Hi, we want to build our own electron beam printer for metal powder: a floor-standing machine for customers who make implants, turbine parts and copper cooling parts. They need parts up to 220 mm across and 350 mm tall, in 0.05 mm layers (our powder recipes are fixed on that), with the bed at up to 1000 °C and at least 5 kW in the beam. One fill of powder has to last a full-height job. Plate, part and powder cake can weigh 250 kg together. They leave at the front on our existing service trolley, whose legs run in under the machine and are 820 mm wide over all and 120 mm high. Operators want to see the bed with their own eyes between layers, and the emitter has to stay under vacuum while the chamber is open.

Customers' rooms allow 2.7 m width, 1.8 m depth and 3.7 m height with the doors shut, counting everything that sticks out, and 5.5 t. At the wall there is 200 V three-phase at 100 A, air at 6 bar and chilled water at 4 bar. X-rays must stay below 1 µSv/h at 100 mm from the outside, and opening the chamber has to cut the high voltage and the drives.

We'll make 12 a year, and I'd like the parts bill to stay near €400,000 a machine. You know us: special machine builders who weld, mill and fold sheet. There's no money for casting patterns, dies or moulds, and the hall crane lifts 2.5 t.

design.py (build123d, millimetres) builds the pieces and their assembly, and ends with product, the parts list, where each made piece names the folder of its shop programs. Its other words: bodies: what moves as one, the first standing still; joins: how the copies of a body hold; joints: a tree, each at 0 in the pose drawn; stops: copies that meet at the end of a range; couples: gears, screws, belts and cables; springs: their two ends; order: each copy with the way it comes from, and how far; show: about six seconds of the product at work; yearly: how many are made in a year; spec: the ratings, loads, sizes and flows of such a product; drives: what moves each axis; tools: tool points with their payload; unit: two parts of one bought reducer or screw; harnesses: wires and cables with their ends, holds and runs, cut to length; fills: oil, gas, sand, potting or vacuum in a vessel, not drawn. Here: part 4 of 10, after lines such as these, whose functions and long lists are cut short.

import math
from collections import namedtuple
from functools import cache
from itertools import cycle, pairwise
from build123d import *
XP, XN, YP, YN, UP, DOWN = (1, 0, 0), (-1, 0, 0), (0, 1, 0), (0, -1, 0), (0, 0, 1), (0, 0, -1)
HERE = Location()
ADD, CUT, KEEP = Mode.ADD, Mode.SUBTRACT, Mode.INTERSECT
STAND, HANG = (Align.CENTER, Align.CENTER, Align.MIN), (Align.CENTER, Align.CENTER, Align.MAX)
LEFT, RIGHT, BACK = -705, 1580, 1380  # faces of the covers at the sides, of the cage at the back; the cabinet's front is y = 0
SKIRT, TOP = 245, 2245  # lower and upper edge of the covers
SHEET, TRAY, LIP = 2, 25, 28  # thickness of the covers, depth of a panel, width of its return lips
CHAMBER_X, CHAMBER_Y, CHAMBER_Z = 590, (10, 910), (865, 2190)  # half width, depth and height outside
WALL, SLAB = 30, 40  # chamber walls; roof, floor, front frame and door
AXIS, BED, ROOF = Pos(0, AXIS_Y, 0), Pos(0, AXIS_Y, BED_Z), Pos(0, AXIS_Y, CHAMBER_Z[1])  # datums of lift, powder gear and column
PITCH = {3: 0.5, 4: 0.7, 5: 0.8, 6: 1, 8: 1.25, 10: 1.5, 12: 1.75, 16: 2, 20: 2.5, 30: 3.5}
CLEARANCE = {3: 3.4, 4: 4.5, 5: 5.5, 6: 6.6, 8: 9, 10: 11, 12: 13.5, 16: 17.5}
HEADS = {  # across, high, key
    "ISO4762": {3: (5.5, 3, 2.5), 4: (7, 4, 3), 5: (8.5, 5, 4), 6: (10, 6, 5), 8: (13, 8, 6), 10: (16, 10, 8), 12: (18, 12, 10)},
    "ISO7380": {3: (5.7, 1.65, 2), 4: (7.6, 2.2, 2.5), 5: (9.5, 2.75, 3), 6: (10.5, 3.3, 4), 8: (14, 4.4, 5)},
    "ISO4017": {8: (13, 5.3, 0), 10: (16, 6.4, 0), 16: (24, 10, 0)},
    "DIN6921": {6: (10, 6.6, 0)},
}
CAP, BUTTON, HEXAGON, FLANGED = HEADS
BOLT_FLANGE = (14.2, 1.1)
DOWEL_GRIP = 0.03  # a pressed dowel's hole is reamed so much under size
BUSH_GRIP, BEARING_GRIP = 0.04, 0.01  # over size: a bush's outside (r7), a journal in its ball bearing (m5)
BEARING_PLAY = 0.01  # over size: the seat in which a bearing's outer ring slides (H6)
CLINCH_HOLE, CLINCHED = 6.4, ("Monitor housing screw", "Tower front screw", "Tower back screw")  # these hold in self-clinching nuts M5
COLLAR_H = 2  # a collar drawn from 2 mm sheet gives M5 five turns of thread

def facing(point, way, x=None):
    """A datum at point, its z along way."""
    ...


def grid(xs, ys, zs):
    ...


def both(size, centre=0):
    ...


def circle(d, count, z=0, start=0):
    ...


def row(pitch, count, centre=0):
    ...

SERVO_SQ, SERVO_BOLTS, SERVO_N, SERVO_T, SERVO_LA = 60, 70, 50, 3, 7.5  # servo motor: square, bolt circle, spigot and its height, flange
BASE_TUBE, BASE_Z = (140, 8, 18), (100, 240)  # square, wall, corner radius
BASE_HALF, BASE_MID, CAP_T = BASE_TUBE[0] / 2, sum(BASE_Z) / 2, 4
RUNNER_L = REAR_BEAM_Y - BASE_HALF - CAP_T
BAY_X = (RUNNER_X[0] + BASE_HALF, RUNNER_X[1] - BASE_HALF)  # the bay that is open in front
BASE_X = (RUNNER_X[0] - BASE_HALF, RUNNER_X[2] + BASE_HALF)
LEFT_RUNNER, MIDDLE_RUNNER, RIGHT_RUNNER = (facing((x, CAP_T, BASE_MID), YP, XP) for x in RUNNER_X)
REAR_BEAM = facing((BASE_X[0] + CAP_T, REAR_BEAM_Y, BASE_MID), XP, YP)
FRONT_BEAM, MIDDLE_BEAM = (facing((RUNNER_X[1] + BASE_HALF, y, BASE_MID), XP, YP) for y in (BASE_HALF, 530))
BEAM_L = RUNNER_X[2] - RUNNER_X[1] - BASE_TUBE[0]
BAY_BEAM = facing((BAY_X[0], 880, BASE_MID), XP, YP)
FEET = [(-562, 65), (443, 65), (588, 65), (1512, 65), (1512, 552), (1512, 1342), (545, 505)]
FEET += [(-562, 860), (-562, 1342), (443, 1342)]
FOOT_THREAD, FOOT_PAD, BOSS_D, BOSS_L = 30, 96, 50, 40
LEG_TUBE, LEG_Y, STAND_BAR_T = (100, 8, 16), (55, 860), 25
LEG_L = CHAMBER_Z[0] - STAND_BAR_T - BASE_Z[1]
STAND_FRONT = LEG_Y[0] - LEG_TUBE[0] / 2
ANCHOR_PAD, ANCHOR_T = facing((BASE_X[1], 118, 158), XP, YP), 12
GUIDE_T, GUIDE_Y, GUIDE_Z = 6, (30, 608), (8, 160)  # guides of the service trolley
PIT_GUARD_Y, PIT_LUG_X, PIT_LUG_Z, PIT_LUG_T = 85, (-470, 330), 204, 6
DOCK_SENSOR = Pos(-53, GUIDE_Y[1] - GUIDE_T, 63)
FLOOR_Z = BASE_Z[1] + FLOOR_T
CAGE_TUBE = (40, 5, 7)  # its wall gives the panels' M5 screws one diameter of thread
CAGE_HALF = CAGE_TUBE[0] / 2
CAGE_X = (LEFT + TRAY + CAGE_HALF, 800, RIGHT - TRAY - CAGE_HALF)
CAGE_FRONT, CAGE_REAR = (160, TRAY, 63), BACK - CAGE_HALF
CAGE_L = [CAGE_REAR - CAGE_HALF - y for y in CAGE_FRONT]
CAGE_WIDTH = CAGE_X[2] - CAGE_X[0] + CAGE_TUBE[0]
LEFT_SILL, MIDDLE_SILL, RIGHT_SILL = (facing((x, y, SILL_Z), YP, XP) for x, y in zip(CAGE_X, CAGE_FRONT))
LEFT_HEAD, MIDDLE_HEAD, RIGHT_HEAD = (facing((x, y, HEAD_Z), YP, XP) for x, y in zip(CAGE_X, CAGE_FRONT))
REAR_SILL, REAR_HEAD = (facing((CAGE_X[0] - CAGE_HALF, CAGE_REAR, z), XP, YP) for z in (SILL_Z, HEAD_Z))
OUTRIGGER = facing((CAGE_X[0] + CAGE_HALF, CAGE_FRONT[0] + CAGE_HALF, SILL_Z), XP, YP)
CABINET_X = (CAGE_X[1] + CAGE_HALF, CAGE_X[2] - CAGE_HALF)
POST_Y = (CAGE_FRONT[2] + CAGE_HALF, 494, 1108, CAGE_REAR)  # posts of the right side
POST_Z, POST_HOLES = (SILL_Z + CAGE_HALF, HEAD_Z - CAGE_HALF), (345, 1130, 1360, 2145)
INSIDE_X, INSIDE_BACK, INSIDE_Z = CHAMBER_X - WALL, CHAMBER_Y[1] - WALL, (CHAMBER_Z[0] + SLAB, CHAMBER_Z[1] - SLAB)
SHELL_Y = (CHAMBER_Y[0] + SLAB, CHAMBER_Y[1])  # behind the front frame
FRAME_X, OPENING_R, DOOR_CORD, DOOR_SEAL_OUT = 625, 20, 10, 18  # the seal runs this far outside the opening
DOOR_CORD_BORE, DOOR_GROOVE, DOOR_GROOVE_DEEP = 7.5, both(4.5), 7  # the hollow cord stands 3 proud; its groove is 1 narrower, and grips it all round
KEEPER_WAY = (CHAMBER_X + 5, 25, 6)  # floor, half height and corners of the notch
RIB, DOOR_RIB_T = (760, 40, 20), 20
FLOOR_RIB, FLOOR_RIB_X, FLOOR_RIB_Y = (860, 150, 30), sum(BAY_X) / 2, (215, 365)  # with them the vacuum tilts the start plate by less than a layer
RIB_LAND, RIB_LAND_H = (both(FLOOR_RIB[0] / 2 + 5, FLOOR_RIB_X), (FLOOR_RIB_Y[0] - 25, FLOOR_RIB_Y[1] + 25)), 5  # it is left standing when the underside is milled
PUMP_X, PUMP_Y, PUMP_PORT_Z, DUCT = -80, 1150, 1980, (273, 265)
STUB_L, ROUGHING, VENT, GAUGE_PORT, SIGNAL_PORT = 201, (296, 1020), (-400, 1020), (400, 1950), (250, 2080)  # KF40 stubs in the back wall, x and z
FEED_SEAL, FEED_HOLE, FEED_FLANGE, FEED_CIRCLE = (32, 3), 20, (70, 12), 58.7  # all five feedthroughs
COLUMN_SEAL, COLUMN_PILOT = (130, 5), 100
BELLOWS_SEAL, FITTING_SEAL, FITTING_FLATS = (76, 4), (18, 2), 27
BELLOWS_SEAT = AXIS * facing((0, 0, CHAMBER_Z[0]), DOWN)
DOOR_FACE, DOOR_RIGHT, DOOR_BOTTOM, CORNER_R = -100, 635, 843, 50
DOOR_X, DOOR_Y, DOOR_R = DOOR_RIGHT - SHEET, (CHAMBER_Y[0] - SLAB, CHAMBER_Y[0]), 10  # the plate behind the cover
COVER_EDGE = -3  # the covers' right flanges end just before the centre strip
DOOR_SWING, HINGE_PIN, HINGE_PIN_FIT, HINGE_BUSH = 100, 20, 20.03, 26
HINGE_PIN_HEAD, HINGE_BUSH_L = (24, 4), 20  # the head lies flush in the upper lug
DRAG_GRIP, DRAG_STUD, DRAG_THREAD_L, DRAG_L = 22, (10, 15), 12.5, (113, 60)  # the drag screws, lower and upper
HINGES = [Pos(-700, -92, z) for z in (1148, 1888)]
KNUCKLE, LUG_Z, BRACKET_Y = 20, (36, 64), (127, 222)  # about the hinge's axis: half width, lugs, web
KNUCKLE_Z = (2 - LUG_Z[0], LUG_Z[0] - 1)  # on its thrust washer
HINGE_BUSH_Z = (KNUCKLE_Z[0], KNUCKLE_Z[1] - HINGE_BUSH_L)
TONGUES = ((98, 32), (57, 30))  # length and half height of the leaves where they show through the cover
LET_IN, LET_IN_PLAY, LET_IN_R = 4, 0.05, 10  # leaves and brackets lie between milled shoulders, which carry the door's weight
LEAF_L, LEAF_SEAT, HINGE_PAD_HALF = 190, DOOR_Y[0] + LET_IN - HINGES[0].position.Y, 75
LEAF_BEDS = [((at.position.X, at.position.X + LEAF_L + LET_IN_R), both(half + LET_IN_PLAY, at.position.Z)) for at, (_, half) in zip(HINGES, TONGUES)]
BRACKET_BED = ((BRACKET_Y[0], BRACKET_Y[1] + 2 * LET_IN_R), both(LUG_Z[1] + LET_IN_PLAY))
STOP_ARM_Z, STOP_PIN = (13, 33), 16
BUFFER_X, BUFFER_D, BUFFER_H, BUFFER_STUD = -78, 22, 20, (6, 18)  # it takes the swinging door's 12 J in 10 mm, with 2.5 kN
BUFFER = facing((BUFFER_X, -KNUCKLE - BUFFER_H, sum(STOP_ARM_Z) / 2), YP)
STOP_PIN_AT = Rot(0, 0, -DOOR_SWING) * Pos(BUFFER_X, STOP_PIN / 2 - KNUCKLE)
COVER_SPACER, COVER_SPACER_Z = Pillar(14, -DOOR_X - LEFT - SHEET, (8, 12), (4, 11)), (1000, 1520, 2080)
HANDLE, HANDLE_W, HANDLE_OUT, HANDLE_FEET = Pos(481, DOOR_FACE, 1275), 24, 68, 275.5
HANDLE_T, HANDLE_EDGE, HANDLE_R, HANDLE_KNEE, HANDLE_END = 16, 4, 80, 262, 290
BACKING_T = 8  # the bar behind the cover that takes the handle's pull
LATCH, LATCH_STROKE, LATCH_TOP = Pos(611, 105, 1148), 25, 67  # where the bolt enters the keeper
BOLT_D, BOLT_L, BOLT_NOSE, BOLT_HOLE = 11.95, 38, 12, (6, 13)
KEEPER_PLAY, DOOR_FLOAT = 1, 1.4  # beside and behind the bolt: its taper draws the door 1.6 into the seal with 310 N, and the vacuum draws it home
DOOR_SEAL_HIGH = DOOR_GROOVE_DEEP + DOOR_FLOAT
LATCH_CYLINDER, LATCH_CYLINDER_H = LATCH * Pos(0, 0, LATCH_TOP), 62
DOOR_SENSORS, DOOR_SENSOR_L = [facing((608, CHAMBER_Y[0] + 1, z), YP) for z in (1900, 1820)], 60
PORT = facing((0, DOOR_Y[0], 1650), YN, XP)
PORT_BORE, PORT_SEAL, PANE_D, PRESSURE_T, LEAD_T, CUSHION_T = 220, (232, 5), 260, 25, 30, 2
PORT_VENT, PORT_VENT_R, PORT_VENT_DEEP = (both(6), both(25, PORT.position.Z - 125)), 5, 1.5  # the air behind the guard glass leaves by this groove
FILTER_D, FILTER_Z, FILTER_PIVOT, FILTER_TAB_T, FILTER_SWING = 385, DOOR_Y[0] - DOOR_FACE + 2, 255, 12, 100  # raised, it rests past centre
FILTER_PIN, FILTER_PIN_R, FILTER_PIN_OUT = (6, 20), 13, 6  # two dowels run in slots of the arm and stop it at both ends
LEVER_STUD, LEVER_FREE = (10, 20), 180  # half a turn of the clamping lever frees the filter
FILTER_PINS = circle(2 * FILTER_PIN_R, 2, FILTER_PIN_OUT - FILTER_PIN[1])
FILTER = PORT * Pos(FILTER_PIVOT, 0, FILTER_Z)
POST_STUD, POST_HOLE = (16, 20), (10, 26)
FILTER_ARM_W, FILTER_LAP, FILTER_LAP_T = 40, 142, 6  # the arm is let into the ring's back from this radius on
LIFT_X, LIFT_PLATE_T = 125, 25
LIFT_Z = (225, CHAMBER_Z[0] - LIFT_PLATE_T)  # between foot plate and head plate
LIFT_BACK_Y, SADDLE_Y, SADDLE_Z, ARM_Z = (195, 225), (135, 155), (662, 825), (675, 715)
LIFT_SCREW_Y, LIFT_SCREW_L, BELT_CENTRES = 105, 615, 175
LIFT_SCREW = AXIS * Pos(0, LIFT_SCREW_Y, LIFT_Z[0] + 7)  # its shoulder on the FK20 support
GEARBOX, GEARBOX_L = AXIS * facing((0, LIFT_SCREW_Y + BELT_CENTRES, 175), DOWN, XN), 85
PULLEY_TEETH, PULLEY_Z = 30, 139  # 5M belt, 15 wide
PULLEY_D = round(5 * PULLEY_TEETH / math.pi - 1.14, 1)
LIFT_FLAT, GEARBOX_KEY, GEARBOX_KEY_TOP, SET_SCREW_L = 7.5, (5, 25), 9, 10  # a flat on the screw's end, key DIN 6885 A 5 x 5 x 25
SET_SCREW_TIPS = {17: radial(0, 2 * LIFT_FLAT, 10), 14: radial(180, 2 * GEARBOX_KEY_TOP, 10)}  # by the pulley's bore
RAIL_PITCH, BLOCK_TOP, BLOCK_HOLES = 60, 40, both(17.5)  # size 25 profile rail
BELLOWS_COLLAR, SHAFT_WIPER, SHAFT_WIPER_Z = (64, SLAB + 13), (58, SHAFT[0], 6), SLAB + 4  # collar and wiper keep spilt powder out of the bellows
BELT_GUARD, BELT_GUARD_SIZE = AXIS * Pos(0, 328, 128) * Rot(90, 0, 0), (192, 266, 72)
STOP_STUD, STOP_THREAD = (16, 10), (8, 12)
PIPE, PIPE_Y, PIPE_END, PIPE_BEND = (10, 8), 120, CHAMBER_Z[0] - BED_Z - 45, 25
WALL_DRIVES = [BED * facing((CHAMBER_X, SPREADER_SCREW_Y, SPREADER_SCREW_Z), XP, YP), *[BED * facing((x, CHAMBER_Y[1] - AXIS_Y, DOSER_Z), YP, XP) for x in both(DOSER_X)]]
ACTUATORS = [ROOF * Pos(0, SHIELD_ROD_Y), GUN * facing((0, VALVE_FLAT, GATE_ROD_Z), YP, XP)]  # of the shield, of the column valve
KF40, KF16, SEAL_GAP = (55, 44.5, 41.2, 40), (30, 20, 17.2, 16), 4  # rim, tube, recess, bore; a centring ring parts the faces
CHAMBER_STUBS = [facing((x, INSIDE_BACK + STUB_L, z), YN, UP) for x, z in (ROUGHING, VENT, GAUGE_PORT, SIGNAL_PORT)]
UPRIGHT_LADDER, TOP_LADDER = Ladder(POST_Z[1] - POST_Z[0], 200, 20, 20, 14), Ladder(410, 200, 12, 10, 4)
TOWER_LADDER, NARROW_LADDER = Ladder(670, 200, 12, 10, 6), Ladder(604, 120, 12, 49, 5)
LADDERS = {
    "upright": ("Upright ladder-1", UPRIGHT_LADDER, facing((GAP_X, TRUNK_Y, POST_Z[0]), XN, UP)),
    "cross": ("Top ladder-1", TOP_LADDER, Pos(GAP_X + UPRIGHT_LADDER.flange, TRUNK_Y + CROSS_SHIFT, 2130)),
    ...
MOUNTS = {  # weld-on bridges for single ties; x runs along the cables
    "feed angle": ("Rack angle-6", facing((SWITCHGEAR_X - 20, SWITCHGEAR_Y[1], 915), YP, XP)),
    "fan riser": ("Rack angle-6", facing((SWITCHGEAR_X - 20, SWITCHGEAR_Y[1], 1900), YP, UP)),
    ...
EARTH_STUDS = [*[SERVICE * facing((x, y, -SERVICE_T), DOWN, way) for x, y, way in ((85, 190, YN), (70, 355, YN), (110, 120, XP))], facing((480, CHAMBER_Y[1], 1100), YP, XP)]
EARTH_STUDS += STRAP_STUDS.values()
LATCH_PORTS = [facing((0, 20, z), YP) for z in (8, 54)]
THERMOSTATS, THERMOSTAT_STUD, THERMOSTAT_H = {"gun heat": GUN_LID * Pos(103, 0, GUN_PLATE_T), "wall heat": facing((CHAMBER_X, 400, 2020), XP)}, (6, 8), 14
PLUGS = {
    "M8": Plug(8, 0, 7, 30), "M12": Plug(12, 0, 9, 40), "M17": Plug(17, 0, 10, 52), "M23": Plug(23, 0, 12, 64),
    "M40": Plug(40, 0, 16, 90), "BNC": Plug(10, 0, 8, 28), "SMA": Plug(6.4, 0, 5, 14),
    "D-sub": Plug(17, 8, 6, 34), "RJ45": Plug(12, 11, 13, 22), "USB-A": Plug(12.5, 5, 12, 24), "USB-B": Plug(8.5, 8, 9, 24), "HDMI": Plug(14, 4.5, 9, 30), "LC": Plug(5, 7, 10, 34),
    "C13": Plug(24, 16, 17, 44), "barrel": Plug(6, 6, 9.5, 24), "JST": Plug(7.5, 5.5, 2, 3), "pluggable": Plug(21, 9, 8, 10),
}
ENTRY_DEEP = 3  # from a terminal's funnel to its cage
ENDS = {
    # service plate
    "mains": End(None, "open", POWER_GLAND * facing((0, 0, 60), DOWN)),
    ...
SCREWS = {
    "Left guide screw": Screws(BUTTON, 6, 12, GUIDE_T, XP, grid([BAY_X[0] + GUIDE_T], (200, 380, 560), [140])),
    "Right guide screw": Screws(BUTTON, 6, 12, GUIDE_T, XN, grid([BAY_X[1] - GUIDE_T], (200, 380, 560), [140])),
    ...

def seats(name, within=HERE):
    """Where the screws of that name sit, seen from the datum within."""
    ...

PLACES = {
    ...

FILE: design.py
    "Earth stud": EARTH_STUDS,
    "Top ladder": [at for _, size, at in LADDERS.values() if size == TOP_LADDER],
    "Narrow ladder": [at for _, size, at in LADDERS.values() if size == NARROW_LADDER],
    "Tie mount": [at for _, at in MOUNTS.values()],
}


# ======== Features that the pieces are built from ========
def block(xs, ys, zs, mode=ADD):
    with Locations((sum(xs) / 2, sum(ys) / 2, sum(zs) / 2)):
        Box(abs(xs[1] - xs[0]), abs(ys[1] - ys[0]), abs(zs[1] - zs[0]), mode=mode)


def rod(d, zs, *places, mode=ADD):
    """A cylinder between two heights of each place."""
    with Locations(*(places or [HERE])):
        with Locations((0, 0, sum(zs) / 2)):
            Cylinder(d / 2, abs(zs[1] - zs[0]), mode=mode)


def bore(d, zs, *places):
    rod(d, zs, *places, mode=CUT)


def rounded(points, closed):
    """Lines and arcs through (point, corner radius)."""
    corners = []
    for k, (p, r) in enumerate(points):
        if not r:
            corners.append([p])
            continue
        a, b = (points[k - 1][0] - p).normalized(), (points[(k + 1) % len(points)][0] - p).normalized()
        half = math.acos(a.dot(b)) / 2
        corners.append([p + a * (r / math.tan(half)), p + (a + b).normalized() * (r / math.sin(half) - r), p + b * (r / math.tan(half))])
    edges = []
    for k, corner in enumerate(corners):
        if len(corner) == 3:
            edges.append(Edge.make_three_point_arc(*corner))
        if closed or k < len(corners) - 1:
            edges.append(Edge.make_line(corner[-1], corners[(k + 1) % len(corners)][0]))
    return Wire(edges)


def outline(*points):
    """A sketch through (u, v) or (u, v, corner radius)."""
    return Face(rounded([(Vector(*p[:2]), p[2] if len(p) > 2 else 0) for p in points], closed=True))


def oblong(us, vs, r=0):
    return outline((us[0], vs[0], r), (us[1], vs[0], r), (us[1], vs[1], r), (us[0], vs[1], r))


def folded(*points, t=SHEET):
    """Section of a bent sheet: the metal lies left of the line through points. A third number is a bend's outside radius, else two thicknesses."""
    line = [Vector(*p[:2]) for p in points]
    lefts = [Vector(UP).cross(b - a).normalized() for a, b in zip(line, line[1:])]
    near, far = [(line[0], 0)], [(line[0] + lefts[0] * t, 0)]
    for point, p, a, b in zip(points[1:], line[1:], lefts, lefts[1:]):
        r, turns_left = point[2] if len(point) > 2 else 2 * t, a.cross(b).Z > 0
        near.append((p, r if turns_left else r - t))
        far.append((p + (a + b) * (t / (1 + a.dot(b))), r - t if turns_left else r))
    return Face(rounded([*near, (line[-1], 0), (line[-1] + lefts[-1] * t, 0), *far[::-1]], closed=True))


def prism(sketch, axis, span, mode=ADD):
    """Extrudes a sketch along an axis; its u, v are y, z (X), x, z (Y) or x, y (Z)."""
    plane, way = {"X": (Plane.YZ, XP), "Y": (Plane.XZ, YP), "Z": (Plane.XY, UP)}[axis]
    extrude(sketch.moved(Pos(Vector(way) * min(span)) * plane.location), amount=abs(span[1] - span[0]), dir=way, mode=mode)


def turned(*points, at=HERE, arc=(0, 360), mode=ADD):
    """Revolves the profile (diameter, z[, corner radius]) about z."""
    profile = outline(*[(p[0] / 2, *p[1:]) for p in points]).moved(at * Rot(0, 0, arc[0]) * Plane.XZ.location)
    revolve(profile, Axis.Z.located(at), arc[1] - arc[0], mode=mode)


def ring(outer, inner, zs, **how):
    turned((inner, zs[0]), (outer, zs[0]), (outer, zs[1]), (inner, zs[1]), **how)


def chamfered_ring(outer, inner, zs, size=0.5):
    (low, high), c = zs, 2 * size
    turned((inner + c, low), (outer - c, low), (outer, low + size), (outer, high - size), (outer - c, high), (inner + c, high), (inner, high - size), (inner, low + size))


def stud(d, length, shoulder=0):
    """Profile of a threaded stud that hangs from a shoulder, with its relief to DIN 76."""
    pitch = PITCH[d]
    tip, core, relief = shoulder - length, round(d - 1.6 * pitch, 1), shoulder - 2 * pitch
    return [(0, tip), (core, tip), (d, tip + (d - core) / 2), (d, relief), (core, relief), (core, shoulder)]


def spigot(d, foot, tip, lead=1):
    """Profile of a pilot, from its foot to its chamfered end."""
    return [(d, foot), (d, tip - math.copysign(lead, tip - foot)), (d - 2 * lead, tip)]


def hexagon(flats, zs, mode=ADD):
    prism(outline(*[p[:2] for p in circle(flats / math.cos(math.pi / 6), 6)]), "Z", zs, mode)


def arc_slot(radius, width, arc, zs):
    ring(2 * radius + width, 2 * radius - width, zs, arc=arc, mode=CUT)
    bore(width, zs, *[Rot(0, 0, a) * Pos(radius, 0) for a in arc])


def square_tube(section, length):
    size, wall, radius = section
    prism(oblong(both(size / 2), both(size / 2), radius), "Z", (0, length))
    prism(oblong(both(size / 2 - wall), both(size / 2 - wall), radius - wall), "Z", (0, length), CUT)

def tray(width, height, depth=TRAY, lips=None, upstand=0):
    """A panel with four flanges, its face on y = 0, standing on z = 0; return lips on the "sides" or the "ends", an upstand behind the top flange."""
    w, bend = width / 2, 2 * SHEET
    plan, upright = [(-w, depth), (-w, 0), (w, 0), (w, depth)], [(depth, height), (0, height), (0, 0), (depth, 0)]
    if lips == "sides":
        plan = [(LIP - w, depth), *plan, (w - LIP, depth)]
    if lips == "ends":
        upright = [(depth, height - LIP), *upright, (depth, LIP)]
    if upstand:
        upright = [(depth - SHEET, height + upstand), (depth - SHEET, height), *upright[1:]]
    prism(folded(*plan), "Z", (bend, height - bend))
    prism(folded(*upright), "X", both(w - bend))


def seal_groove(seal, at=HERE):
    """Groove of a face seal (bore, cord), under z = 0 of the datum; the air presses the ring onto its inner wall."""
    d, cord = seal
    ring(d + 2.8 * cord, d, (-0.8 * cord, 0), at=at, mode=CUT)


def clear(*names, within=HERE, sink=0):
    """Clearance holes for these screws, counterbored by sink."""
    for name in names:
        s = SCREWS[name]
        bore(CLEARANCE[s.d], (-s.grip, 0), *seats(name, within))
        if sink:
            bore(HEADS[s.kind][s.d][0] + 1, (0, sink), *seats(name, within))


def tap_depth(s):
    return math.ceil(s.length - s.grip + 3.5 * PITCH[s.d])


def tap(*names, within=HERE):
    """Tapped holes for these screws."""
    for name in names:
        s = SCREWS[name]
        bore(s.d, (-s.grip - tap_depth(s), -s.grip), *seats(name, within))


def clinch(name, within=HERE):
    """Holes for the self-clinching nuts of these screws."""
    bore(CLINCH_HOLE, (-SCREWS[name].grip - SHEET, -SCREWS[name].grip), *seats(name, within))


def thermostat_seat(name, within=HERE):
    bore(THERMOSTAT_STUD[0], (-THERMOSTAT_STUD[1] - 4, 0), within.inverse() * THERMOSTATS[name])


def collars(name, within=HERE):
    """Drawn and tapped collars on the far side of the sheet, where these screws meet it."""
    s, sheet = SCREWS[name], solid()
    places = [at for at in seats(name, within) if sheet.is_inside((at * Pos(0, 0, -s.grip - SHEET / 2)).position)]
    zs = (-s.grip - SHEET - COLLAR_H, -s.grip)
    rod(s.d + SHEET, zs, *places)
    bore(s.d, zs, *places)


def sockets(copy, within):
    """The sockets, glands and wire entries of the ends on that copy."""
    for end in (end for end in ENDS.values() if end.on == copy):
        at, plug = within.inverse() * end.at, PLUGS.get(end.by.split()[0])
        if plug and plug.high:
            with Locations(at):
                Box(*plug[:3], align=HANG, mode=CUT)
            with Locations(at * Pos(0, 0, -1)):
                Box(0.7 * plug.wide, 1.5, plug.deep, align=HANG)  # contact tongue
        elif plug:
            round_socket(plug, at)
        elif end.by in ("ferrule", "screw"):
            bore(0.55 * end.pitch, (-ENTRY_DEEP, 0), *[at * Pos(x, 0) for x in row(end.pitch, end.pins)])
        elif end.by == "fitting":
            hose_seat(end.pins, at)


def round_socket(plug, at):
    """A threaded collar round the insert that carries the pins."""
    d, deep = plug.wide, plug.deep
    turned((0, -3), (d, -3), (d, deep), (d - 2, deep), (d - 2, 1), (d - 5, 1), (d - 5, deep - 1), (0, deep - 1), at=at)


def hose_seat(d, at):
    """A push-in socket with its support sleeve."""
    ring(d, d - 3, (-14, 0), at=at, mode=CUT)
    bore(d - 4, (-18, 0), at)


def air_ports(ports, deep):
    """A cylinder's two M5 ports, each with its passage to the nearer end of the bore."""
    bore(5, (-5, 1), *ports)
    bore(2, (-deep - 1, 0), *ports)
    inner = [(at * Pos(0, 0, -deep)).position for at in ports]
    bore(2.5, (-1.5, 12), *[facing(a, b - a) for a, b in (inner, inner[::-1])])


# ======== Standard parts ========
@cache
def make_screw(kind, d, length):
    across, high, key = HEADS[kind][d]
    with BuildPart() as screw:
        turned((0, -length), (0.85 * d, -length), (d, 0.075 * d - length), (d, 0), (0, 0))
        if kind == CAP:
            turned((0, 0), (across, 0), (across, 0.9 * high), (0.9 * across, high), (0, high))
        elif kind == BUTTON:
            turned((0, 0), (across, 0), (across, 0.15 * high), (0.65 * across, high, 0.2 * across), (0, high))
        else:
            hexagon(across, (0, high))
        if kind == FLANGED:
            turned((0, 0), (BOLT_FLANGE[0], 0), BOLT_FLANGE, (across - 0.5, 2), (0, 2))
        if key:
            hexagon(key, (0.45 * high, high), CUT)
    return screw.part


def make_nut(d, flats, high):
    with BuildPart() as nut:
        turned((d, 0), (flats, 0), (1.2 * flats, 0.06 * flats), (1.2 * flats, high - 0.06 * flats), (flats, high), (d, high))
        hexagon(flats + 0.02, (0, high), KEEP)
    return nut.part


def make_clinch_nut():
    with BuildPart() as nut:
        turned((5, -1.4), (CLINCH_HOLE, -1.4), (CLINCH_HOLE, 0), (8.7, 0), (8.7, 2.6), (8, 3), (5, 3))
    return nut.part


def make_sleeve(outer, inner, length):
    """Bushes, washers, bearing rings and plain coils."""
    with BuildPart() as sleeve:
        ring(outer, inner, (0, length))
    return sleeve.part


def make_round(d, length):
    """Pins, panes and magnets."""
    with BuildPart() as pin:
        Cylinder(d / 2, length, align=STAND)
        chamfer(pin.edges().filter_by(GeomType.CIRCLE), 0.5)
    return pin.part


def make_o_ring(seal):
    d, cord = seal
    with BuildPart() as o_ring:
        Torus((d + cord) / 2, cord / 2)
    return o_ring.part


# ======== Base, stand and cage ========
def make_base_tube(place, length):
    with BuildPart() as tube:
        square_tube(BASE_TUBE, length)
        bore(BOSS_D, (0, BASE_MID), *[place.inverse() * Pos(x, y) for x, y in FEET])
        tap("Left guide screw", "Right guide screw", "Shelf screw", "Cage bolt", within=place)
    return tube.part


def make_left_runner():
    return make_base_tube(LEFT_RUNNER, RUNNER_L)


def make_middle_runner():
    return make_base_tube(MIDDLE_RUNNER, RUNNER_L)


def make_rear_beam():
    return make_base_tube(REAR_BEAM, BASE_X[1] - BASE_X[0] - 2 * CAP_T)


def make_front_beam():
    return make_base_tube(FRONT_BEAM, BEAM_L)


def make_middle_beam():
    return make_base_tube(MIDDLE_BEAM, BEAM_L)


def make_bay_beam():
    return make_base_tube(BAY_BEAM, BAY_X[1] - BAY_X[0])


def make_right_runner():
    with BuildPart() as runner:
        add(make_base_tube(RIGHT_RUNNER, RUNNER_L))
        bore(12, (-10, 0), *[RIGHT_RUNNER.inverse() * ANCHOR_PAD * Pos(x, 0) for x in (125, 175)])  # M12, for a shipping bracket
    return runner.part


def make_base_cap():
    with BuildPart() as cap:
        with BuildSketch():
            RectangleRounded(BASE_TUBE[0], BASE_TUBE[0], BASE_TUBE[2])
        extrude(amount=CAP_T)
    return cap.part


def make_anchor_pad():
    with BuildPart() as pad:
        Box(110, 100, ANCHOR_T, align=STAND)
        with GridLocations(45, 45, 2, 2):
            Hole(6)  # M12, for an earthquake bracket
    return pad.part


def make_foot_stud():
    with BuildPart() as stud:
        turned((0, 14), (70, 14), (48, 22), (0, 22))
        hexagon(44, (22, 42))
        rod(FOOT_THREAD, (42, 150))
    return stud.part


def make_foot_boss():
    with BuildPart() as boss:
        turned((FOOT_THREAD, 0), *spigot(BOSS_D, 0, BOSS_L, 1.5), (FOOT_THREAD, BOSS_L))
    return boss.part


def make_foot_pad():
    with BuildPart() as pad:
        turned((0, 0), (FOOT_PAD, 0, 2), (FOOT_PAD, 10, 3), (70, 14), (0, 14))
    return pad.part


def make_leg():
    """In the rear legs the two tapped holes only vent the tube for welding."""
    with BuildPart() as leg:
        square_tube(LEG_TUBE, LEG_L)
        tap("Apron rail screw", within=PLACES["Leg"][0])
    return leg.part


def make_stand_bar():
    with BuildPart() as bar:
        block(both(LEG_TUBE[0] / 2 + 10), (STAND_FRONT, CHAMBER_Y[1]), (-STAND_BAR_T, 0))
        clear("Chamber bolt", within=PLACES["Stand bar"][0])
    return bar.part


def make_left_guide():
    front, rear = GUIDE_Y
    with BuildPart() as guide:
        prism(folded((-22, GUIDE_Z[0]), (GUIDE_T, GUIDE_Z[0]), (GUIDE_T, GUIDE_Z[1]), t=GUIDE_T), "Y", (front, rear - 3 * GUIDE_T))
        prism(folded((38, rear), (0, rear), (0, rear - 4 * GUIDE_T), t=GUIDE_T), "Z", (28, 72))
        block(both(10), (front, 160), (92, GUIDE_Z[1]), CUT)
        bore(FOOT_PAD + 8, (0, GUIDE_Z[1]), (BAY_X[1] - FEET[1][0], FEET[1][1]))  # room for the foot beside the bay
        clear("Left guide screw", within=Pos(BAY_X[0], 0))
        tap("Trolley stop screw", within=Pos(BAY_X[0], 0))
    return guide.part


def make_right_guide():
    return mirror(make_left_guide(), Plane.YZ)


def make_trolley_stop():
    with BuildPart() as stop:
        block((BAY_X[0] + 2 * GUIDE_T + 1, BAY_X[1] - 2 * GUIDE_T - 1), (GUIDE_Y[1] - 2 * GUIDE_T, GUIDE_Y[1] - GUIDE_T), (GUIDE_Z[0], BASE_Z[0]))
        clear("Trolley stop screw", "Dock sensor screw")
    return stop.part


def make_dock_sensor():
    with BuildPart() as sensor:
        prism(oblong(both(26), both(13), 3), "Y", (0, 20))
        tap("Dock sensor screw", within=DOCK_SENSOR)
    return sensor.part


def make_pit_guard_lug():
    with BuildPart() as lug:
        block((BAY_X[0] - PIT_LUG_X[0], BAY_X[1] - PIT_LUG_X[1]), (0, PIT_LUG_T), both(15))
        tap("Pit guard screw", within=PLACES["Pit guard lug"][0])
    return lug.part


def make_pit_guard():
    with BuildPart() as guard:
        prism(folded((PIT_GUARD_Y, SKIRT + 20), (PIT_GUARD_Y, BASE_MID), (PIT_GUARD_Y + TRAY, BASE_MID)), "X", (BAY_X[0] + 2, BAY_X[1] - 2))
        clear("Pit guard screw")
    return guard.part


def make_pump_shelf():
    with BuildPart() as shelf:
        prism(oblong((CAGE_X[0] + 25, CAGE_X[1] - 25), (912, CAGE_REAR - 25), 5), "Z", (BASE_Z[1], FLOOR_Z))
        clear("Shelf screw")
        tap("Scroll pump screw")
    return shelf.part


def make_cage_rail(place, length):
    with BuildPart() as rail:
        square_tube(CAGE_TUBE, length)
        clear("Cage bolt", within=place, sink=CAGE_TUBE[0])
        tap("Left panel screw", "Rear panel screw", "Chamber top screw", "Cabinet top screw", within=place)
    return rail.part


def make_left_sill():
    return make_cage_rail(LEFT_SILL, CAGE_L[0])


def make_middle_sill():
    return make_cage_rail(MIDDLE_SILL, CAGE_L[1])


def make_right_sill():
    return make_cage_rail(RIGHT_SILL, CAGE_L[2])


def make_rear_sill():
    return make_cage_rail(REAR_SILL, CAGE_WIDTH)


def make_left_head_rail():
    return make_cage_rail(LEFT_HEAD, CAGE_L[0])


def make_middle_head_rail():
    return make_cage_rail(MIDDLE_HEAD, CAGE_L[1])


def make_right_head_rail():
    return make_cage_rail(RIGHT_HEAD, CAGE_L[2])


def make_rear_head_rail():
    return make_cage_rail(REAR_HEAD, CAGE_WIDTH)


def make_outrigger():
    return make_cage_rail(OUTRIGGER, 135)


def make_cross_rail():
    with BuildPart() as rail:
        square_tube(CAGE_TUBE, CABINET_X[1] - CABINET_X[0])
        bore(4, (0, CAGE_TUBE[0]), facing((0, 0, 40), XP))  # vent for welding
    return rail.part


def make_post():
    with BuildPart() as post:
        square_tube(CAGE_TUBE, POST_Z[1] - POST_Z[0])
        bore(CLEARANCE[5], both(CAGE_HALF), *[facing((0, 0, z - POST_Z[0]), XP) for z in POST_HOLES])
    return post.part


def make_cabinet_floor():
    with BuildPart() as floor:
        block(CABINET_X, (POST_Y[0] + CAGE_HALF, CAGE_REAR - CAGE_HALF), (BASE_Z[1], FLOOR_Z))
        tap("High-voltage tank screw")
    return floor.part


# ======== Vacuum chamber ========
def door_seal_line(out=0):
    reach = DOOR_SEAL_OUT + out
    return oblong(both(INSIDE_X + reach), (INSIDE_Z[0] - reach, INSIDE_Z[1] + reach), OPENING_R + reach)


def make_chamber_frame():
    face = CHAMBER_Y[0]
    with BuildPart() as frame:
        block(both(FRAME_X), (face, SHELL_Y[0]), CHAMBER_Z)
        prism(door_seal_line(-DOOR_SEAL_OUT), "Y", (face, SHELL_Y[0]), CUT)
        prism(Face(door_seal_line(DOOR_GROOVE[1]).outer_wire(), [door_seal_line(DOOR_GROOVE[0]).outer_wire()]), "Y", (face, face + DOOR_GROOVE_DEEP), CUT)
        prism(oblong((KEEPER_WAY[0], FRAME_X + 20), both(KEEPER_WAY[1], LATCH.position.Z), KEEPER_WAY[2]), "Y", (face, SHELL_Y[0]), CUT)
        bore(12, (-1, SLAB), *DOOR_SENSORS)
    return frame.part


def make_door_seal():
    """The round cord, as its groove and the latched door squeeze it."""
    path, wall = door_seal_line().outer_wire(), (DOOR_CORD - DOOR_CORD_BORE) / 2
    with BuildPart() as seal:
        with BuildSketch(Plane(path @ 0, x_dir=UP, z_dir=path % 0)):
            for inset, mode in ((0, ADD), (wall, CUT)):
                RectangleRounded(DOOR_SEAL_HIGH - 2 * inset, DOOR_GROOVE[1] - DOOR_GROOVE[0] + 0.4 - 2 * inset, 3.5 - inset, mode=mode)
        sweep(path=path)
    return seal.part


def make_chamber_floor():
    with BuildPart() as floor:
        block(both(CHAMBER_X), SHELL_Y, (CHAMBER_Z[0], INSIDE_Z[0]))
        prism(oblong(*RIB_LAND, 5), "Z", (CHAMBER_Z[0] - RIB_LAND_H, CHAMBER_Z[0]))
        bore(BELLOWS_COLLAR[0] + 2, (CHAMBER_Z[0], INSIDE_Z[0]), AXIS)
        seal_groove(BELLOWS_SEAL, BELLOWS_SEAT)
        bore(PIPE[0] + 1, (-SLAB, 0), *PLACES["Water feedthrough"])
        bore(16, (-18, 0), *PLACES["Water feedthrough"])
        bore(16, (-27, 0), *PLACES["Deck pillar"])
        tap("Chamber bolt", "Lift bolt", "Bellows flange screw")
    return floor.part


def make_chamber_roof():
    with BuildPart() as roof:
        block(both(CHAMBER_X), SHELL_Y, (INSIDE_Z[1], CHAMBER_Z[1]))
        bore(COLUMN_PILOT, (-SLAB, 0), ROOF)
        seal_groove(COLUMN_SEAL, ROOF)
        bore(FEED_HOLE, (-SLAB, 0), ACTUATORS[0])
        seal_groove(FEED_SEAL, ACTUATORS[0])
        bore(8, (-17, 0), *PLACES["Shield hanger"])
        bore(4, (-9, 0), *PLACES["Detector standoff"])
        bore(10, (-21, 0), *PLACES["Tower pillar"])
        bore(20, (-32, 0), *[ROOF * Pos(p) for p in grid(both(520), both(340), [0])])  # M20, for lifting eyes
        tap("Column bolt", "Actuator screw")
    return roof.part


def make_chamber_left_wall():
    with BuildPart() as wall:
        block((-CHAMBER_X, -INSIDE_X), SHELL_Y, INSIDE_Z)
    return wall.part


def make_chamber_right_wall():
    with BuildPart() as wall:
        block((INSIDE_X, CHAMBER_X), SHELL_Y, INSIDE_Z)
        bore(FEED_HOLE, (-WALL, 0), WALL_DRIVES[0])
        seal_groove(FEED_SEAL, WALL_DRIVES[0])
        tap("Feedthrough screw", "Lantern screw", "Latch block screw")
        thermostat_seat("wall heat")
    return wall.part


def make_chamber_back_wall():
    with BuildPart() as wall:
        block(both(INSIDE_X), (INSIDE_BACK, CHAMBER_Y[1]), INSIDE_Z)
        bore(DUCT[0], (0, WALL), facing((PUMP_X, INSIDE_BACK, PUMP_PORT_Z), YP))
        bore(KF40[1], (0, STUB_L), *CHAMBER_STUBS)
        for drive in WALL_DRIVES[1:]:
            bore(FEED_HOLE, (-WALL, 0), drive)
            seal_groove(FEED_SEAL, drive)
        tap("Feedthrough screw", "Lantern screw", "Rod guide screw")
    return wall.part


def make_chamber_rib():
    half, deep, thick = RIB[0] / 2, RIB[1], RIB[2]
    with BuildPart() as rib:
        prism(outline((-half, 0), (half, 0), (half, 10), (half - 30, deep), (30 - half, deep), (-half, 10)), "Z", both(thick / 2))
    return rib.part


def make_floor_rib():
    half, deep, thick = FLOOR_RIB[0] / 2, FLOOR_RIB[1], FLOOR_RIB[2]
    with BuildPart() as rib:
        prism(outline((-half, 0), (-half, -70), (80 - half, -deep), (half - 80, -deep), (half, -70), (half, 0)), "Y", both(thick / 2))
    return rib.part


def make_hinge_pad():
    with BuildPart() as pad:
        block((KNUCKLE - LET_IN, -CHAMBER_X - HINGES[0].position.X), (SHELL_Y[0] - HINGES[0].position.Y, BRACKET_Y[1]), both(HINGE_PAD_HALF))
        prism(oblong(*BRACKET_BED), "X", (KNUCKLE - LET_IN, KNUCKLE), CUT)
        tap("Hinge bracket screw", within=HINGES[0])
    return pad.part


def make_proximity_sensor(length, nut):
    with BuildPart() as sensor:
        rod(12, (0, length))
        round_socket(PLUGS["M12"], Pos(0, 0, length))
        hexagon(17, (nut, nut + 4))
    return sensor.part


# ======== Chamber door ========
def make_hinge_bracket():
    with BuildPart() as bracket:
        block(both(KNUCKLE), (-KNUCKLE, BRACKET_Y[1]), both(LUG_Z[1]))
        prism(oblong((-2 * KNUCKLE, BRACKET_Y[0]), both(LUG_Z[0]), 12), "X", both(KNUCKLE), CUT)
        bore(HINGE_PIN, both(LUG_Z[1]))
        bore(HINGE_PIN_HEAD[0] + 1, (LUG_Z[1] - HINGE_PIN_HEAD[1], LUG_Z[1]))
        bore(STOP_PIN - DOWEL_GRIP, LUG_Z, STOP_PIN_AT)
        clear("Hinge bracket screw", within=HINGES[0], sink=13)
    return bracket.part


def make_hinge_leaf(k):
    length, half = TONGUES[k]
    with BuildPart() as leaf:
        block(both(KNUCKLE), both(KNUCKLE), KNUCKLE_Z)
        prism(outline((0, -KNUCKLE), (length, -KNUCKLE), (length, -4), (LEAF_L, -4, 3), (LEAF_L, LEAF_SEAT, 3),
                      (KNUCKLE + 10, LEAF_SEAT, 3), (KNUCKLE, KNUCKLE, 11), (0, KNUCKLE)), "Z", both(half))
        bore(HINGE_PIN + 1, KNUCKLE_Z)
        bore(HINGE_BUSH, (0, HINGE_BUSH_L), *grid([0], [0], HINGE_BUSH_Z))
        bore(DRAG_STUD[0], (0, KNUCKLE), facing((0, 0, 0), XN))  # M10, for the drag screw
        clear("Hinge leaf screw", "Stop arm screw", within=HINGES[k], sink=LEAF_SEAT)
    return leaf.part


def make_upper_hinge_leaf():
    return make_hinge_leaf(1)


def make_lower_hinge_leaf():
    return make_hinge_leaf(0)


def make_stop_arm():
    tip, notch, heel, front, seat = BUFFER_X - 16, BUFFER_X + 20, TONGUES[0][0], -KNUCKLE - 60, BUFFER.position.Y
    with BuildPart() as arm:
        prism(outline((tip, front, 2), (heel, front, 2), (heel, -KNUCKLE, 2), (notch, -KNUCKLE, 2), (notch, seat, 9), (tip, seat, 2)), "Z", STOP_ARM_Z)
        bore(BUFFER_STUD[0], (-BUFFER_STUD[1] - 4, 0), BUFFER)
        tap("Stop arm screw", within=HINGES[0])
    return arm.part


def make_door_buffer():
    with BuildPart() as buffer:
        turned((0, 0), (BUFFER_D, 0), (BUFFER_D, BUFFER_H, 2), (0, BUFFER_H))
        rod(BUFFER_STUD[0], (-BUFFER_STUD[1], 0))
    return buffer.part


def make_hinge_pin():
    top = 2 * LUG_Z[1]
    neck = top - HINGE_PIN_HEAD[1]
    with BuildPart() as pin:
        turned((0, 0), *spigot(HINGE_PIN_FIT, neck, 0, 1.5)[::-1], *spigot(HINGE_PIN_HEAD[0], neck, top), (0, top))
        ring(HINGE_PIN_HEAD[0], HINGE_PIN - 1, (neck - 3, neck), mode=CUT)  # run-out for the grinding wheel
    return pin.part


def make_drag_screw(length):
    """Its tip bears on the hinge pin, so that the door stays where it is left."""
    thread, shoulder = DRAG_STUD
    with BuildPart() as screw:
        turned((0, 0), *spigot(thread, shoulder, 0, 1.2)[::-1], *spigot(DRAG_GRIP, shoulder, length, 2), (0, length))
    return screw.part


def make_upper_drag_screw():
    return make_drag_screw(DRAG_L[1])


def make_lower_drag_screw():
    return make_drag_screw(DRAG_L[0])


def make_door_plate():
    with BuildPart() as plate:
        prism(oblong(both(DOOR_X), (CHAMBER_Z[0] + 3, CHAMBER_Z[1] - 3), DOOR_R), "Y", DOOR_Y)
        for bed in LEAF_BEDS:
            prism(oblong(*bed, LET_IN_R), "Y", (DOOR_Y[0], DOOR_Y[0] + LET_IN), CUT)
        bore(PORT_BORE, (-SLAB, 0), PORT)
        prism(oblong(*PORT_VENT, PORT_VENT_R), "Y", (DOOR_Y[1] - PORT_VENT_DEEP, DOOR_Y[1]), CUT)
        seal_groove(PORT_SEAL, PORT)
        bore(16, (-27, 0), PORT * Pos(FILTER_PIVOT, 0))
        bore(8, (-17, 0), *PLACES["Cover spacer"])
        bore(16, (-35, 0), *grid(both(400), [sum(DOOR_Y) / 2], [CHAMBER_Z[1] - 3]))  # M16, for lifting eyes
        tap("Hinge leaf screw", "Viewport screw", "Guard ring screw", "Door cover screw")
        clear("Keeper screw")
    return plate.part


def make_door_rib():
    with BuildPart() as rib:
        prism(outline((-490, 0), (-490, -15), (-420, -60), (420, -60), (490, -15), (490, 0)), "Z", both(DOOR_RIB_T / 2))
    return rib.part


def make_keeper():
    reach = round(BOLT_D / 2)
    with BuildPart() as keeper:
        block(both(11), (CHAMBER_Y[0] - LATCH.position.Y, 18), both(20))
        chamfer(keeper.edges().group_by(Axis.Y)[-1].filter_by(Axis.X), 3)  # leads it into the latch block
        prism(oblong(both(reach + KEEPER_PLAY), (-reach - KEEPER_PLAY, reach + DOOR_FLOAT), reach), "Z", both(20), CUT)
        tap("Keeper screw", within=LATCH)
    return keeper.part


def make_latch_block():
    half = LATCH.position.X - CHAMBER_X
    with BuildPart() as latch:
        block(both(half), both(30), (-52, LATCH_TOP))
        block((-14, half), both(30), both(22), CUT)
        bore(12, (0, LATCH_TOP))
        clear("Latch block screw", within=LATCH, sink=12)
        tap("Latch cylinder screw", within=LATCH)
    return latch.part


def make_latch_bolt():
    with BuildPart() as bolt:
        turned((0, 0), (7, 0), (BOLT_D, BOLT_NOSE), (BOLT_D, BOLT_L), (0, BOLT_L))  # the taper draws the door onto its seal
        bore(BOLT_HOLE[0], (BOLT_L - BOLT_HOLE[1], BOLT_L))
    return bolt.part


def make_latch_cylinder():
    with BuildPart() as case:
        prism(oblong(both(20), both(20), 4), "Z", (0, LATCH_CYLINDER_H))
        bore(10.1, (0, 14))
        bore(25, (14, 24 + LATCH_STROKE))
        air_ports(LATCH_PORTS, 11)
        sockets("Latch cylinder-1", LATCH_CYLINDER)
        clear("Latch cylinder screw", within=LATCH_CYLINDER)
    return case.part


def make_latch_piston():
    with BuildPart() as piston:
        turned((0, -38), (6, -38), (6, -29), (10, -29), (10, 14), (24.9, 14), (24.9, 24), (0, 24))
    return piston.part


def make_viewport_housing():
    stack = PRESSURE_T + LEAD_T + 2 * CUSHION_T
    with BuildPart() as housing:
        turned((PANE_D + 1, 0), (330, 0), (330, 15), (288, 15), (288, stack + 8), (244, stack + 8), (244, stack), (PANE_D + 1, stack))
        clear("Viewport screw", within=PORT)
    return housing.part


def make_glass_cushion():
    return make_sleeve(PANE_D, 244, CUSHION_T)


def make_guard_ring():
    with BuildPart() as guard:
        turned((241, 0), (280, 0), (280, -8), (PORT_BORE, -8), (PORT_BORE, -3.2), (241, -3.2))
        clear("Guard ring screw", within=PORT * Pos(0, 0, -SLAB))
    return guard.part


def make_filter_post():
    """It is screwed into the door, turned until the ring lies level, and locked by a weld."""
    top = FILTER_TAB_T - 0.5
    with BuildPart() as post:
        turned(*stud(*POST_STUD, shoulder=-FILTER_Z), (36, -FILTER_Z), (36, 0), *spigot(15.95, 0, top, 0.5), (0, top))
        bore(POST_HOLE[0], (top - POST_HOLE[1], top))
        bore(FILTER_PIN[0] - DOWEL_GRIP, (-1, FILTER_PIN[1]), *FILTER_PINS)
        bore(8, both(20), facing((0, 0, -FILTER_Z / 2), YP))  # for a tommy bar
    return post.part


def make_filter_bezel():
    with BuildPart() as bezel:
        turned((262, 0), (FILTER_D, 0), (FILTER_D, 7), (354, 17), (270, 17), (250, 7), (250, 4), (262, 4))
    return bezel.part


def make_filter_ring():
    with BuildPart() as bezel:
        add(make_filter_bezel())
        prism(oblong((FILTER_LAP - 0.5, FILTER_PIVOT), both(FILTER_ARM_W / 2 + 0.05), 8), "Z", (0, FILTER_LAP_T), CUT)
        tap("Filter arm screw", within=PORT * Pos(0, 0, FILTER_Z))
    return bezel.part


def make_filter_arm():
    half, start = FILTER_ARM_W / 2, FILTER_LAP - FILTER_PIVOT
    with BuildPart() as arm:
        prism(outline((start, -half, 9), (half, -half, half - 0.5), (half, half, half - 0.5), (start, half, 9)), "Z", (0, FILTER_TAB_T))
        block((start, FILTER_D / 2 + 0.2 - FILTER_PIVOT), both(half), (FILTER_LAP_T, FILTER_TAB_T), CUT)
        chamfer(arm.edges().group_by(Axis.Z)[-1], 2)
        bore(16, (0, FILTER_TAB_T))
        for start in (0, 180):
            arc_slot(FILTER_PIN_R, FILTER_PIN[0] + 0.1, (start, start + FILTER_SWING), (0, FILTER_PIN_OUT + 0.5))
        clear("Filter arm screw", within=FILTER, sink=2.5)
    return arm.part


def make_filter_lever():
    thread, length = LEVER_STUD
    with BuildPart() as lever:
        turned((0, -length), (thread, -length), (thread, 0), (24, 0), (24, 10), (21, 12), (21, 32, 3), (0, 32))
        for x, z, wide, high in ((0, 22, 15, 14), (105, 40, 8, 7)):
            with BuildSketch(Plane.YZ.offset(x)):
                with Locations((0, z)):
                    RectangleRounded(wide, high, 3)
        loft()
    return lever.part


def make_pillar(flats, length, thread, hole):
    """A hexagon spacer: a stud (thread, length) under z = 0, a tapped hole (thread, depth) at the far end."""
    with BuildPart() as pillar:
        hexagon(flats, (0, length))
        turned(*stud(*thread), (0, 0))
        bore(hole[0], (length - hole[1], length))
    return pillar.part


def make_cover_spacer():
    return make_pillar(*COVER_SPACER)


def front_cover(face, zs):
    """Door cover and lower cover: a tight bend on the left, a round corner on the right."""
    prism(folded((LEFT, CHAMBER_Y[0] - 2), (LEFT, face), (DOOR_RIGHT, face, CORNER_R), (DOOR_RIGHT, COVER_EDGE)), "Z", zs)


def make_door_cover():
    with BuildPart() as cover:
        front_cover(DOOR_FACE, (DOOR_BOTTOM, TOP))
        for hinge, (length, half) in zip(HINGES, TONGUES):
            with Locations(hinge):
                block((-KNUCKLE, 29), (-KNUCKLE, BRACKET_Y[0]), both(LUG_Z[1] + 3), CUT)
                block((0, length + 2), both(KNUCKLE), both(half + 3), CUT)
        bore(270, (0, FILTER_Z), PORT)
        bore(38, (-10, 0), FILTER)
        clear("Handle screw", "Door cover screw", "Door spacer screw")
    return cover.part


def make_cover_cap(face):
    with BuildPart() as cap:
        prism(outline((LEFT + SHEET, COVER_EDGE), (LEFT + SHEET, face + SHEET, SHEET), (DOOR_X, face + SHEET, CORNER_R - SHEET), (DOOR_X, COVER_EDGE)), "Z", (0, SHEET))
    return cap.part


def make_door_cover_cap():
    return make_cover_cap(DOOR_FACE)


def make_handle():
    """A bent flat bar with round edges, its ends milled flat."""
    with BuildPart() as handle:
        prism(folded((10, HANDLE_END), (-HANDLE_OUT, HANDLE_KNEE, HANDLE_R), (-HANDLE_OUT, -HANDLE_KNEE, HANDLE_R), (10, -HANDLE_END), t=HANDLE_T), "X", both(HANDLE_W / 2))
        block(both(HANDLE_W), (0, 20), both(300), CUT)
        sides = handle.faces().filter_by(Axis.X)
        fillet([e for side in sides for e in side.edges() if e.center().Y < -1], HANDLE_EDGE)
        tap("Handle screw", within=HANDLE)
    return handle.part


def make_handle_backing():
    with BuildPart() as bar:
        prism(oblong((-20, 90), both(HANDLE_FEET + 40), 5), "Y", (SHEET, SHEET + BACKING_T))
        clear("Handle screw", within=HANDLE)
    return bar.part

# ======== Stage lift ========
def make_lift_head_plate():
    with BuildPart() as plate:
        block(both(LIFT_X), (70, 300), (LIFT_Z[1], CHAMBER_Z[0]))
        bore(37, (LIFT_Z[1], CHAMBER_Z[0]), (0, LIFT_SCREW_Y))
        bore(42 + BEARING_PLAY, (LIFT_Z[1] + 6, CHAMBER_Z[0]), (0, LIFT_SCREW_Y))  # bearing 6004 floats in this seat
        bore(8, (-17, 0), AXIS.inverse() * PLACES["Stop stud"][0])
        clear("Lift bolt", within=AXIS)
    return plate.part


def make_lift_foot_plate():
    zs = (LIFT_Z[0] - LIFT_PLATE_T, LIFT_Z[0])
    with BuildPart() as plate:
        prism(outline((-50, 55), (50, 55), (LIFT_X, 150), (LIFT_X, 330), (-LIFT_X, 330), (-LIFT_X, 150)), "Z", zs)
        prism(oblong(both(35), (242, 350), 9), "Z", zs, CUT)
        bore(57, zs, (0, LIFT_SCREW_Y))  # pilot of the FK20 support
        bore(8, (-17, 0), AXIS.inverse() * PLACES["Stop stud"][1])
        clear("Lift foot screw", within=AXIS)
        tap("Lift support screw", "Motor mount screw", "Belt guard screw", within=AXIS)
    return plate.part


def make_lift_back_plate():
    with BuildPart() as plate:
        block(both(LIFT_X), LIFT_BACK_Y, LIFT_Z)
        bore(12, (0, 90), *[AXIS.inverse() * at for at in PLACES["Lift sensor"]])  # M12 x 1
        bore(24, LIFT_BACK_Y, facing((0, 0, LIFT_Z[1] - 110), YP))  # for a sling
        tap("Lift rail screw", "Lift foot screw", within=AXIS)
    return plate.part


def make_lift_cheek():
    with BuildPart() as cheek:
        block(both(10), (0, 70), LIFT_Z)
        tap("Lift foot screw", within=PLACES["Lift cheek"][0])
    return cheek.part


def make_stop_stud():
    d, high = STOP_STUD
    with BuildPart() as buffer:
        turned(*stud(*STOP_THREAD), *spigot(d, 0, high, 0.5), (0, high))
        bore(4, both(d), facing((0, 0, high / 2), YP))  # for a tommy bar
    return buffer.part


def rail_section(play=0):
    half = [(11.5 + play, 0), (11.5 + play, 7), (8.3 + play, 10), (8.3 + play, 14), (11.5 + play, 17), (11.5 + play, 22 + play)]
    return outline(*half, *[(-y, z) for y, z in half[::-1]])


def make_rail(length, holes):
    with BuildPart() as rail:
        prism(rail_section(), "X", both(length / 2))
        with Locations(*grid(row(RAIL_PITCH, holes), [0], [22])):
            CounterBoreHole(3.5, 5.5, 9)
    return rail.part


def make_rail_block():
    with BuildPart() as carriage:
        block(both(29), both(24), (5.5, BLOCK_TOP))
        block(both(42), both(23), (6, BLOCK_TOP - 2))
        prism(rail_section(0.05), "X", both(42), CUT)
        bore(6, (-8, 0), *grid(BLOCK_HOLES, BLOCK_HOLES, [BLOCK_TOP]))
    return carriage.part


def make_saddle():
    with BuildPart() as saddle:
        prism(oblong(both(110), SADDLE_Z, 6), "Y", SADDLE_Y)
        clear("Saddle screw", within=AXIS, sink=7)
        clear("Lift arm screw", within=AXIS)
    return saddle.part


def make_lift_arm():
    with BuildPart() as arm:
        prism(outline((-55, SADDLE_Y[0]), (-55, -55, 30), (55, -55, 30), (55, SADDLE_Y[0])), "Z", ARM_Z)
        bore(40, ARM_Z, (0, LIFT_SCREW_Y))  # nut housing 25
        bore(30, ARM_Z)
        tap("Lift arm screw", "Lift nut screw", within=AXIS)
        clear("Shaft foot screw", within=AXIS, sink=10)
    return arm.part


def make_lift_screw():
    with BuildPart() as screw:
        turned((0, -95), (17, -95), (17, -68), (20, -68), (20, 0), (25, 0), (25, LIFT_SCREW_L), *spigot(20 + BEARING_GRIP, LIFT_SCREW_L, LIFT_SCREW_L + 16), (0, LIFT_SCREW_L + 16))
        block((LIFT_FLAT, 10), both(6), (-95, -72), CUT)
    return screw.part


def make_ball_nut(d, body, flange, flats, screws):
    with BuildPart() as nut:
        turned((d + 0.1, -10), (flange, -10), (flange, 0), (body - 0.02, 0), (body - 0.02, 40), (d + 0.1, 40))
        block(both(flange), both(flats / 2), both(50), KEEP)
        clear(screws, within=SCREWS[screws].at[0])
    return nut.part


def make_lift_support():
    with BuildPart() as housing:
        turned((31.1, -54), (85, -54), (85, -32), (57, -32), (57, -2), (31.1, -2))
        block(both(34), both(34), both(60), KEEP)
        clear("Lift support screw", within=LIFT_SCREW, sink=10)
    return housing.part


def make_support_ring(outer, inner, length):
    with BuildPart() as rings:
        ring(outer, inner, (-length, 0))
    return rings.part


def make_pulley(d):
    with BuildPart() as pulley:
        rod(PULLEY_D, (1.5, 18.5))
        bore(3, (1.5, 18.5), *circle(PULLEY_D - 1.2, PULLEY_TEETH))
        rod(54, (0, 1.5), (0, 0, 0), (0, 0, 18.5))
        rod(34, (20, 24))
        bore(d, (0, 24))
        bore(5, (-1, 20), SET_SCREW_TIPS[d])
    return pulley.part


def make_gearbox_pulley():
    with BuildPart() as pulley:
        add(make_pulley(14))
        block((-GEARBOX_KEY_TOP - 0.3, 0), both(GEARBOX_KEY[0] / 2), (0, 24), CUT)
    return pulley.part


def make_set_screw(d, length):
    with BuildPart() as screw:
        turned((0, 0), *spigot(d, 0, -length, 0.12 * d), (0, -length))
        hexagon(d / 2, (-0.39 * length, 0), CUT)
    return screw.part


def make_lift_belt():
    with BuildPart() as belt:
        with BuildSketch():
            SlotCenterToCenter(BELT_CENTRES, PULLEY_D + 3.5, rotation=90)
            SlotCenterToCenter(BELT_CENTRES, PULLEY_D + 0.05, rotation=90, mode=CUT)
        extrude(amount=15)
    return belt.part


def make_belt_guard():
    width, length, depth = BELT_GUARD_SIZE
    with BuildPart() as guard:
        screwed_panel(width, "Belt guard screw", length, depth, lips="sides")
    return guard.part


def make_motor_mount():
    with BuildPart() as mount:
        prism(oblong(both(60), both(40), 6), "Z", (-25, 10))
        bore(64, (-25, 0))
        bore(40, (0, 10))  # pilot of the planetary 60
        clear("Gearbox screw", within=GEARBOX, sink=2)
        with BuildSketch(Plane.XY.offset(10)):  # slots tension the belt
            with Locations(*[p[:2] for p in SCREWS["Motor mount screw"].points]):
                SlotCenterToCenter(8, CLEARANCE[8], rotation=90)
        extrude(amount=-35, mode=CUT)
    return mount.part


def make_gearbox_housing():
    with BuildPart() as housing:
        turned((0, 3), (39.98, 3), (39.98, 0), (59.5, 0), (59.5, -55), (0, -55))
        prism(oblong(both(30), both(30), 3), "Z", (-GEARBOX_L, -55))
        turned((0, 3), (17.1, 3), (17.1, -20), (40.1, -20), (40.1, 4 - GEARBOX_L), (SERVO_N + 0.02, 4 - GEARBOX_L), (SERVO_N + 0.02, -GEARBOX_L), (0, -GEARBOX_L), mode=CUT)
        tap("Gearbox screw", "Lift motor screw", within=GEARBOX)
        bore(10, (0, 30), *seats("Hub screw", GEARBOX))  # way for the key
    return housing.part
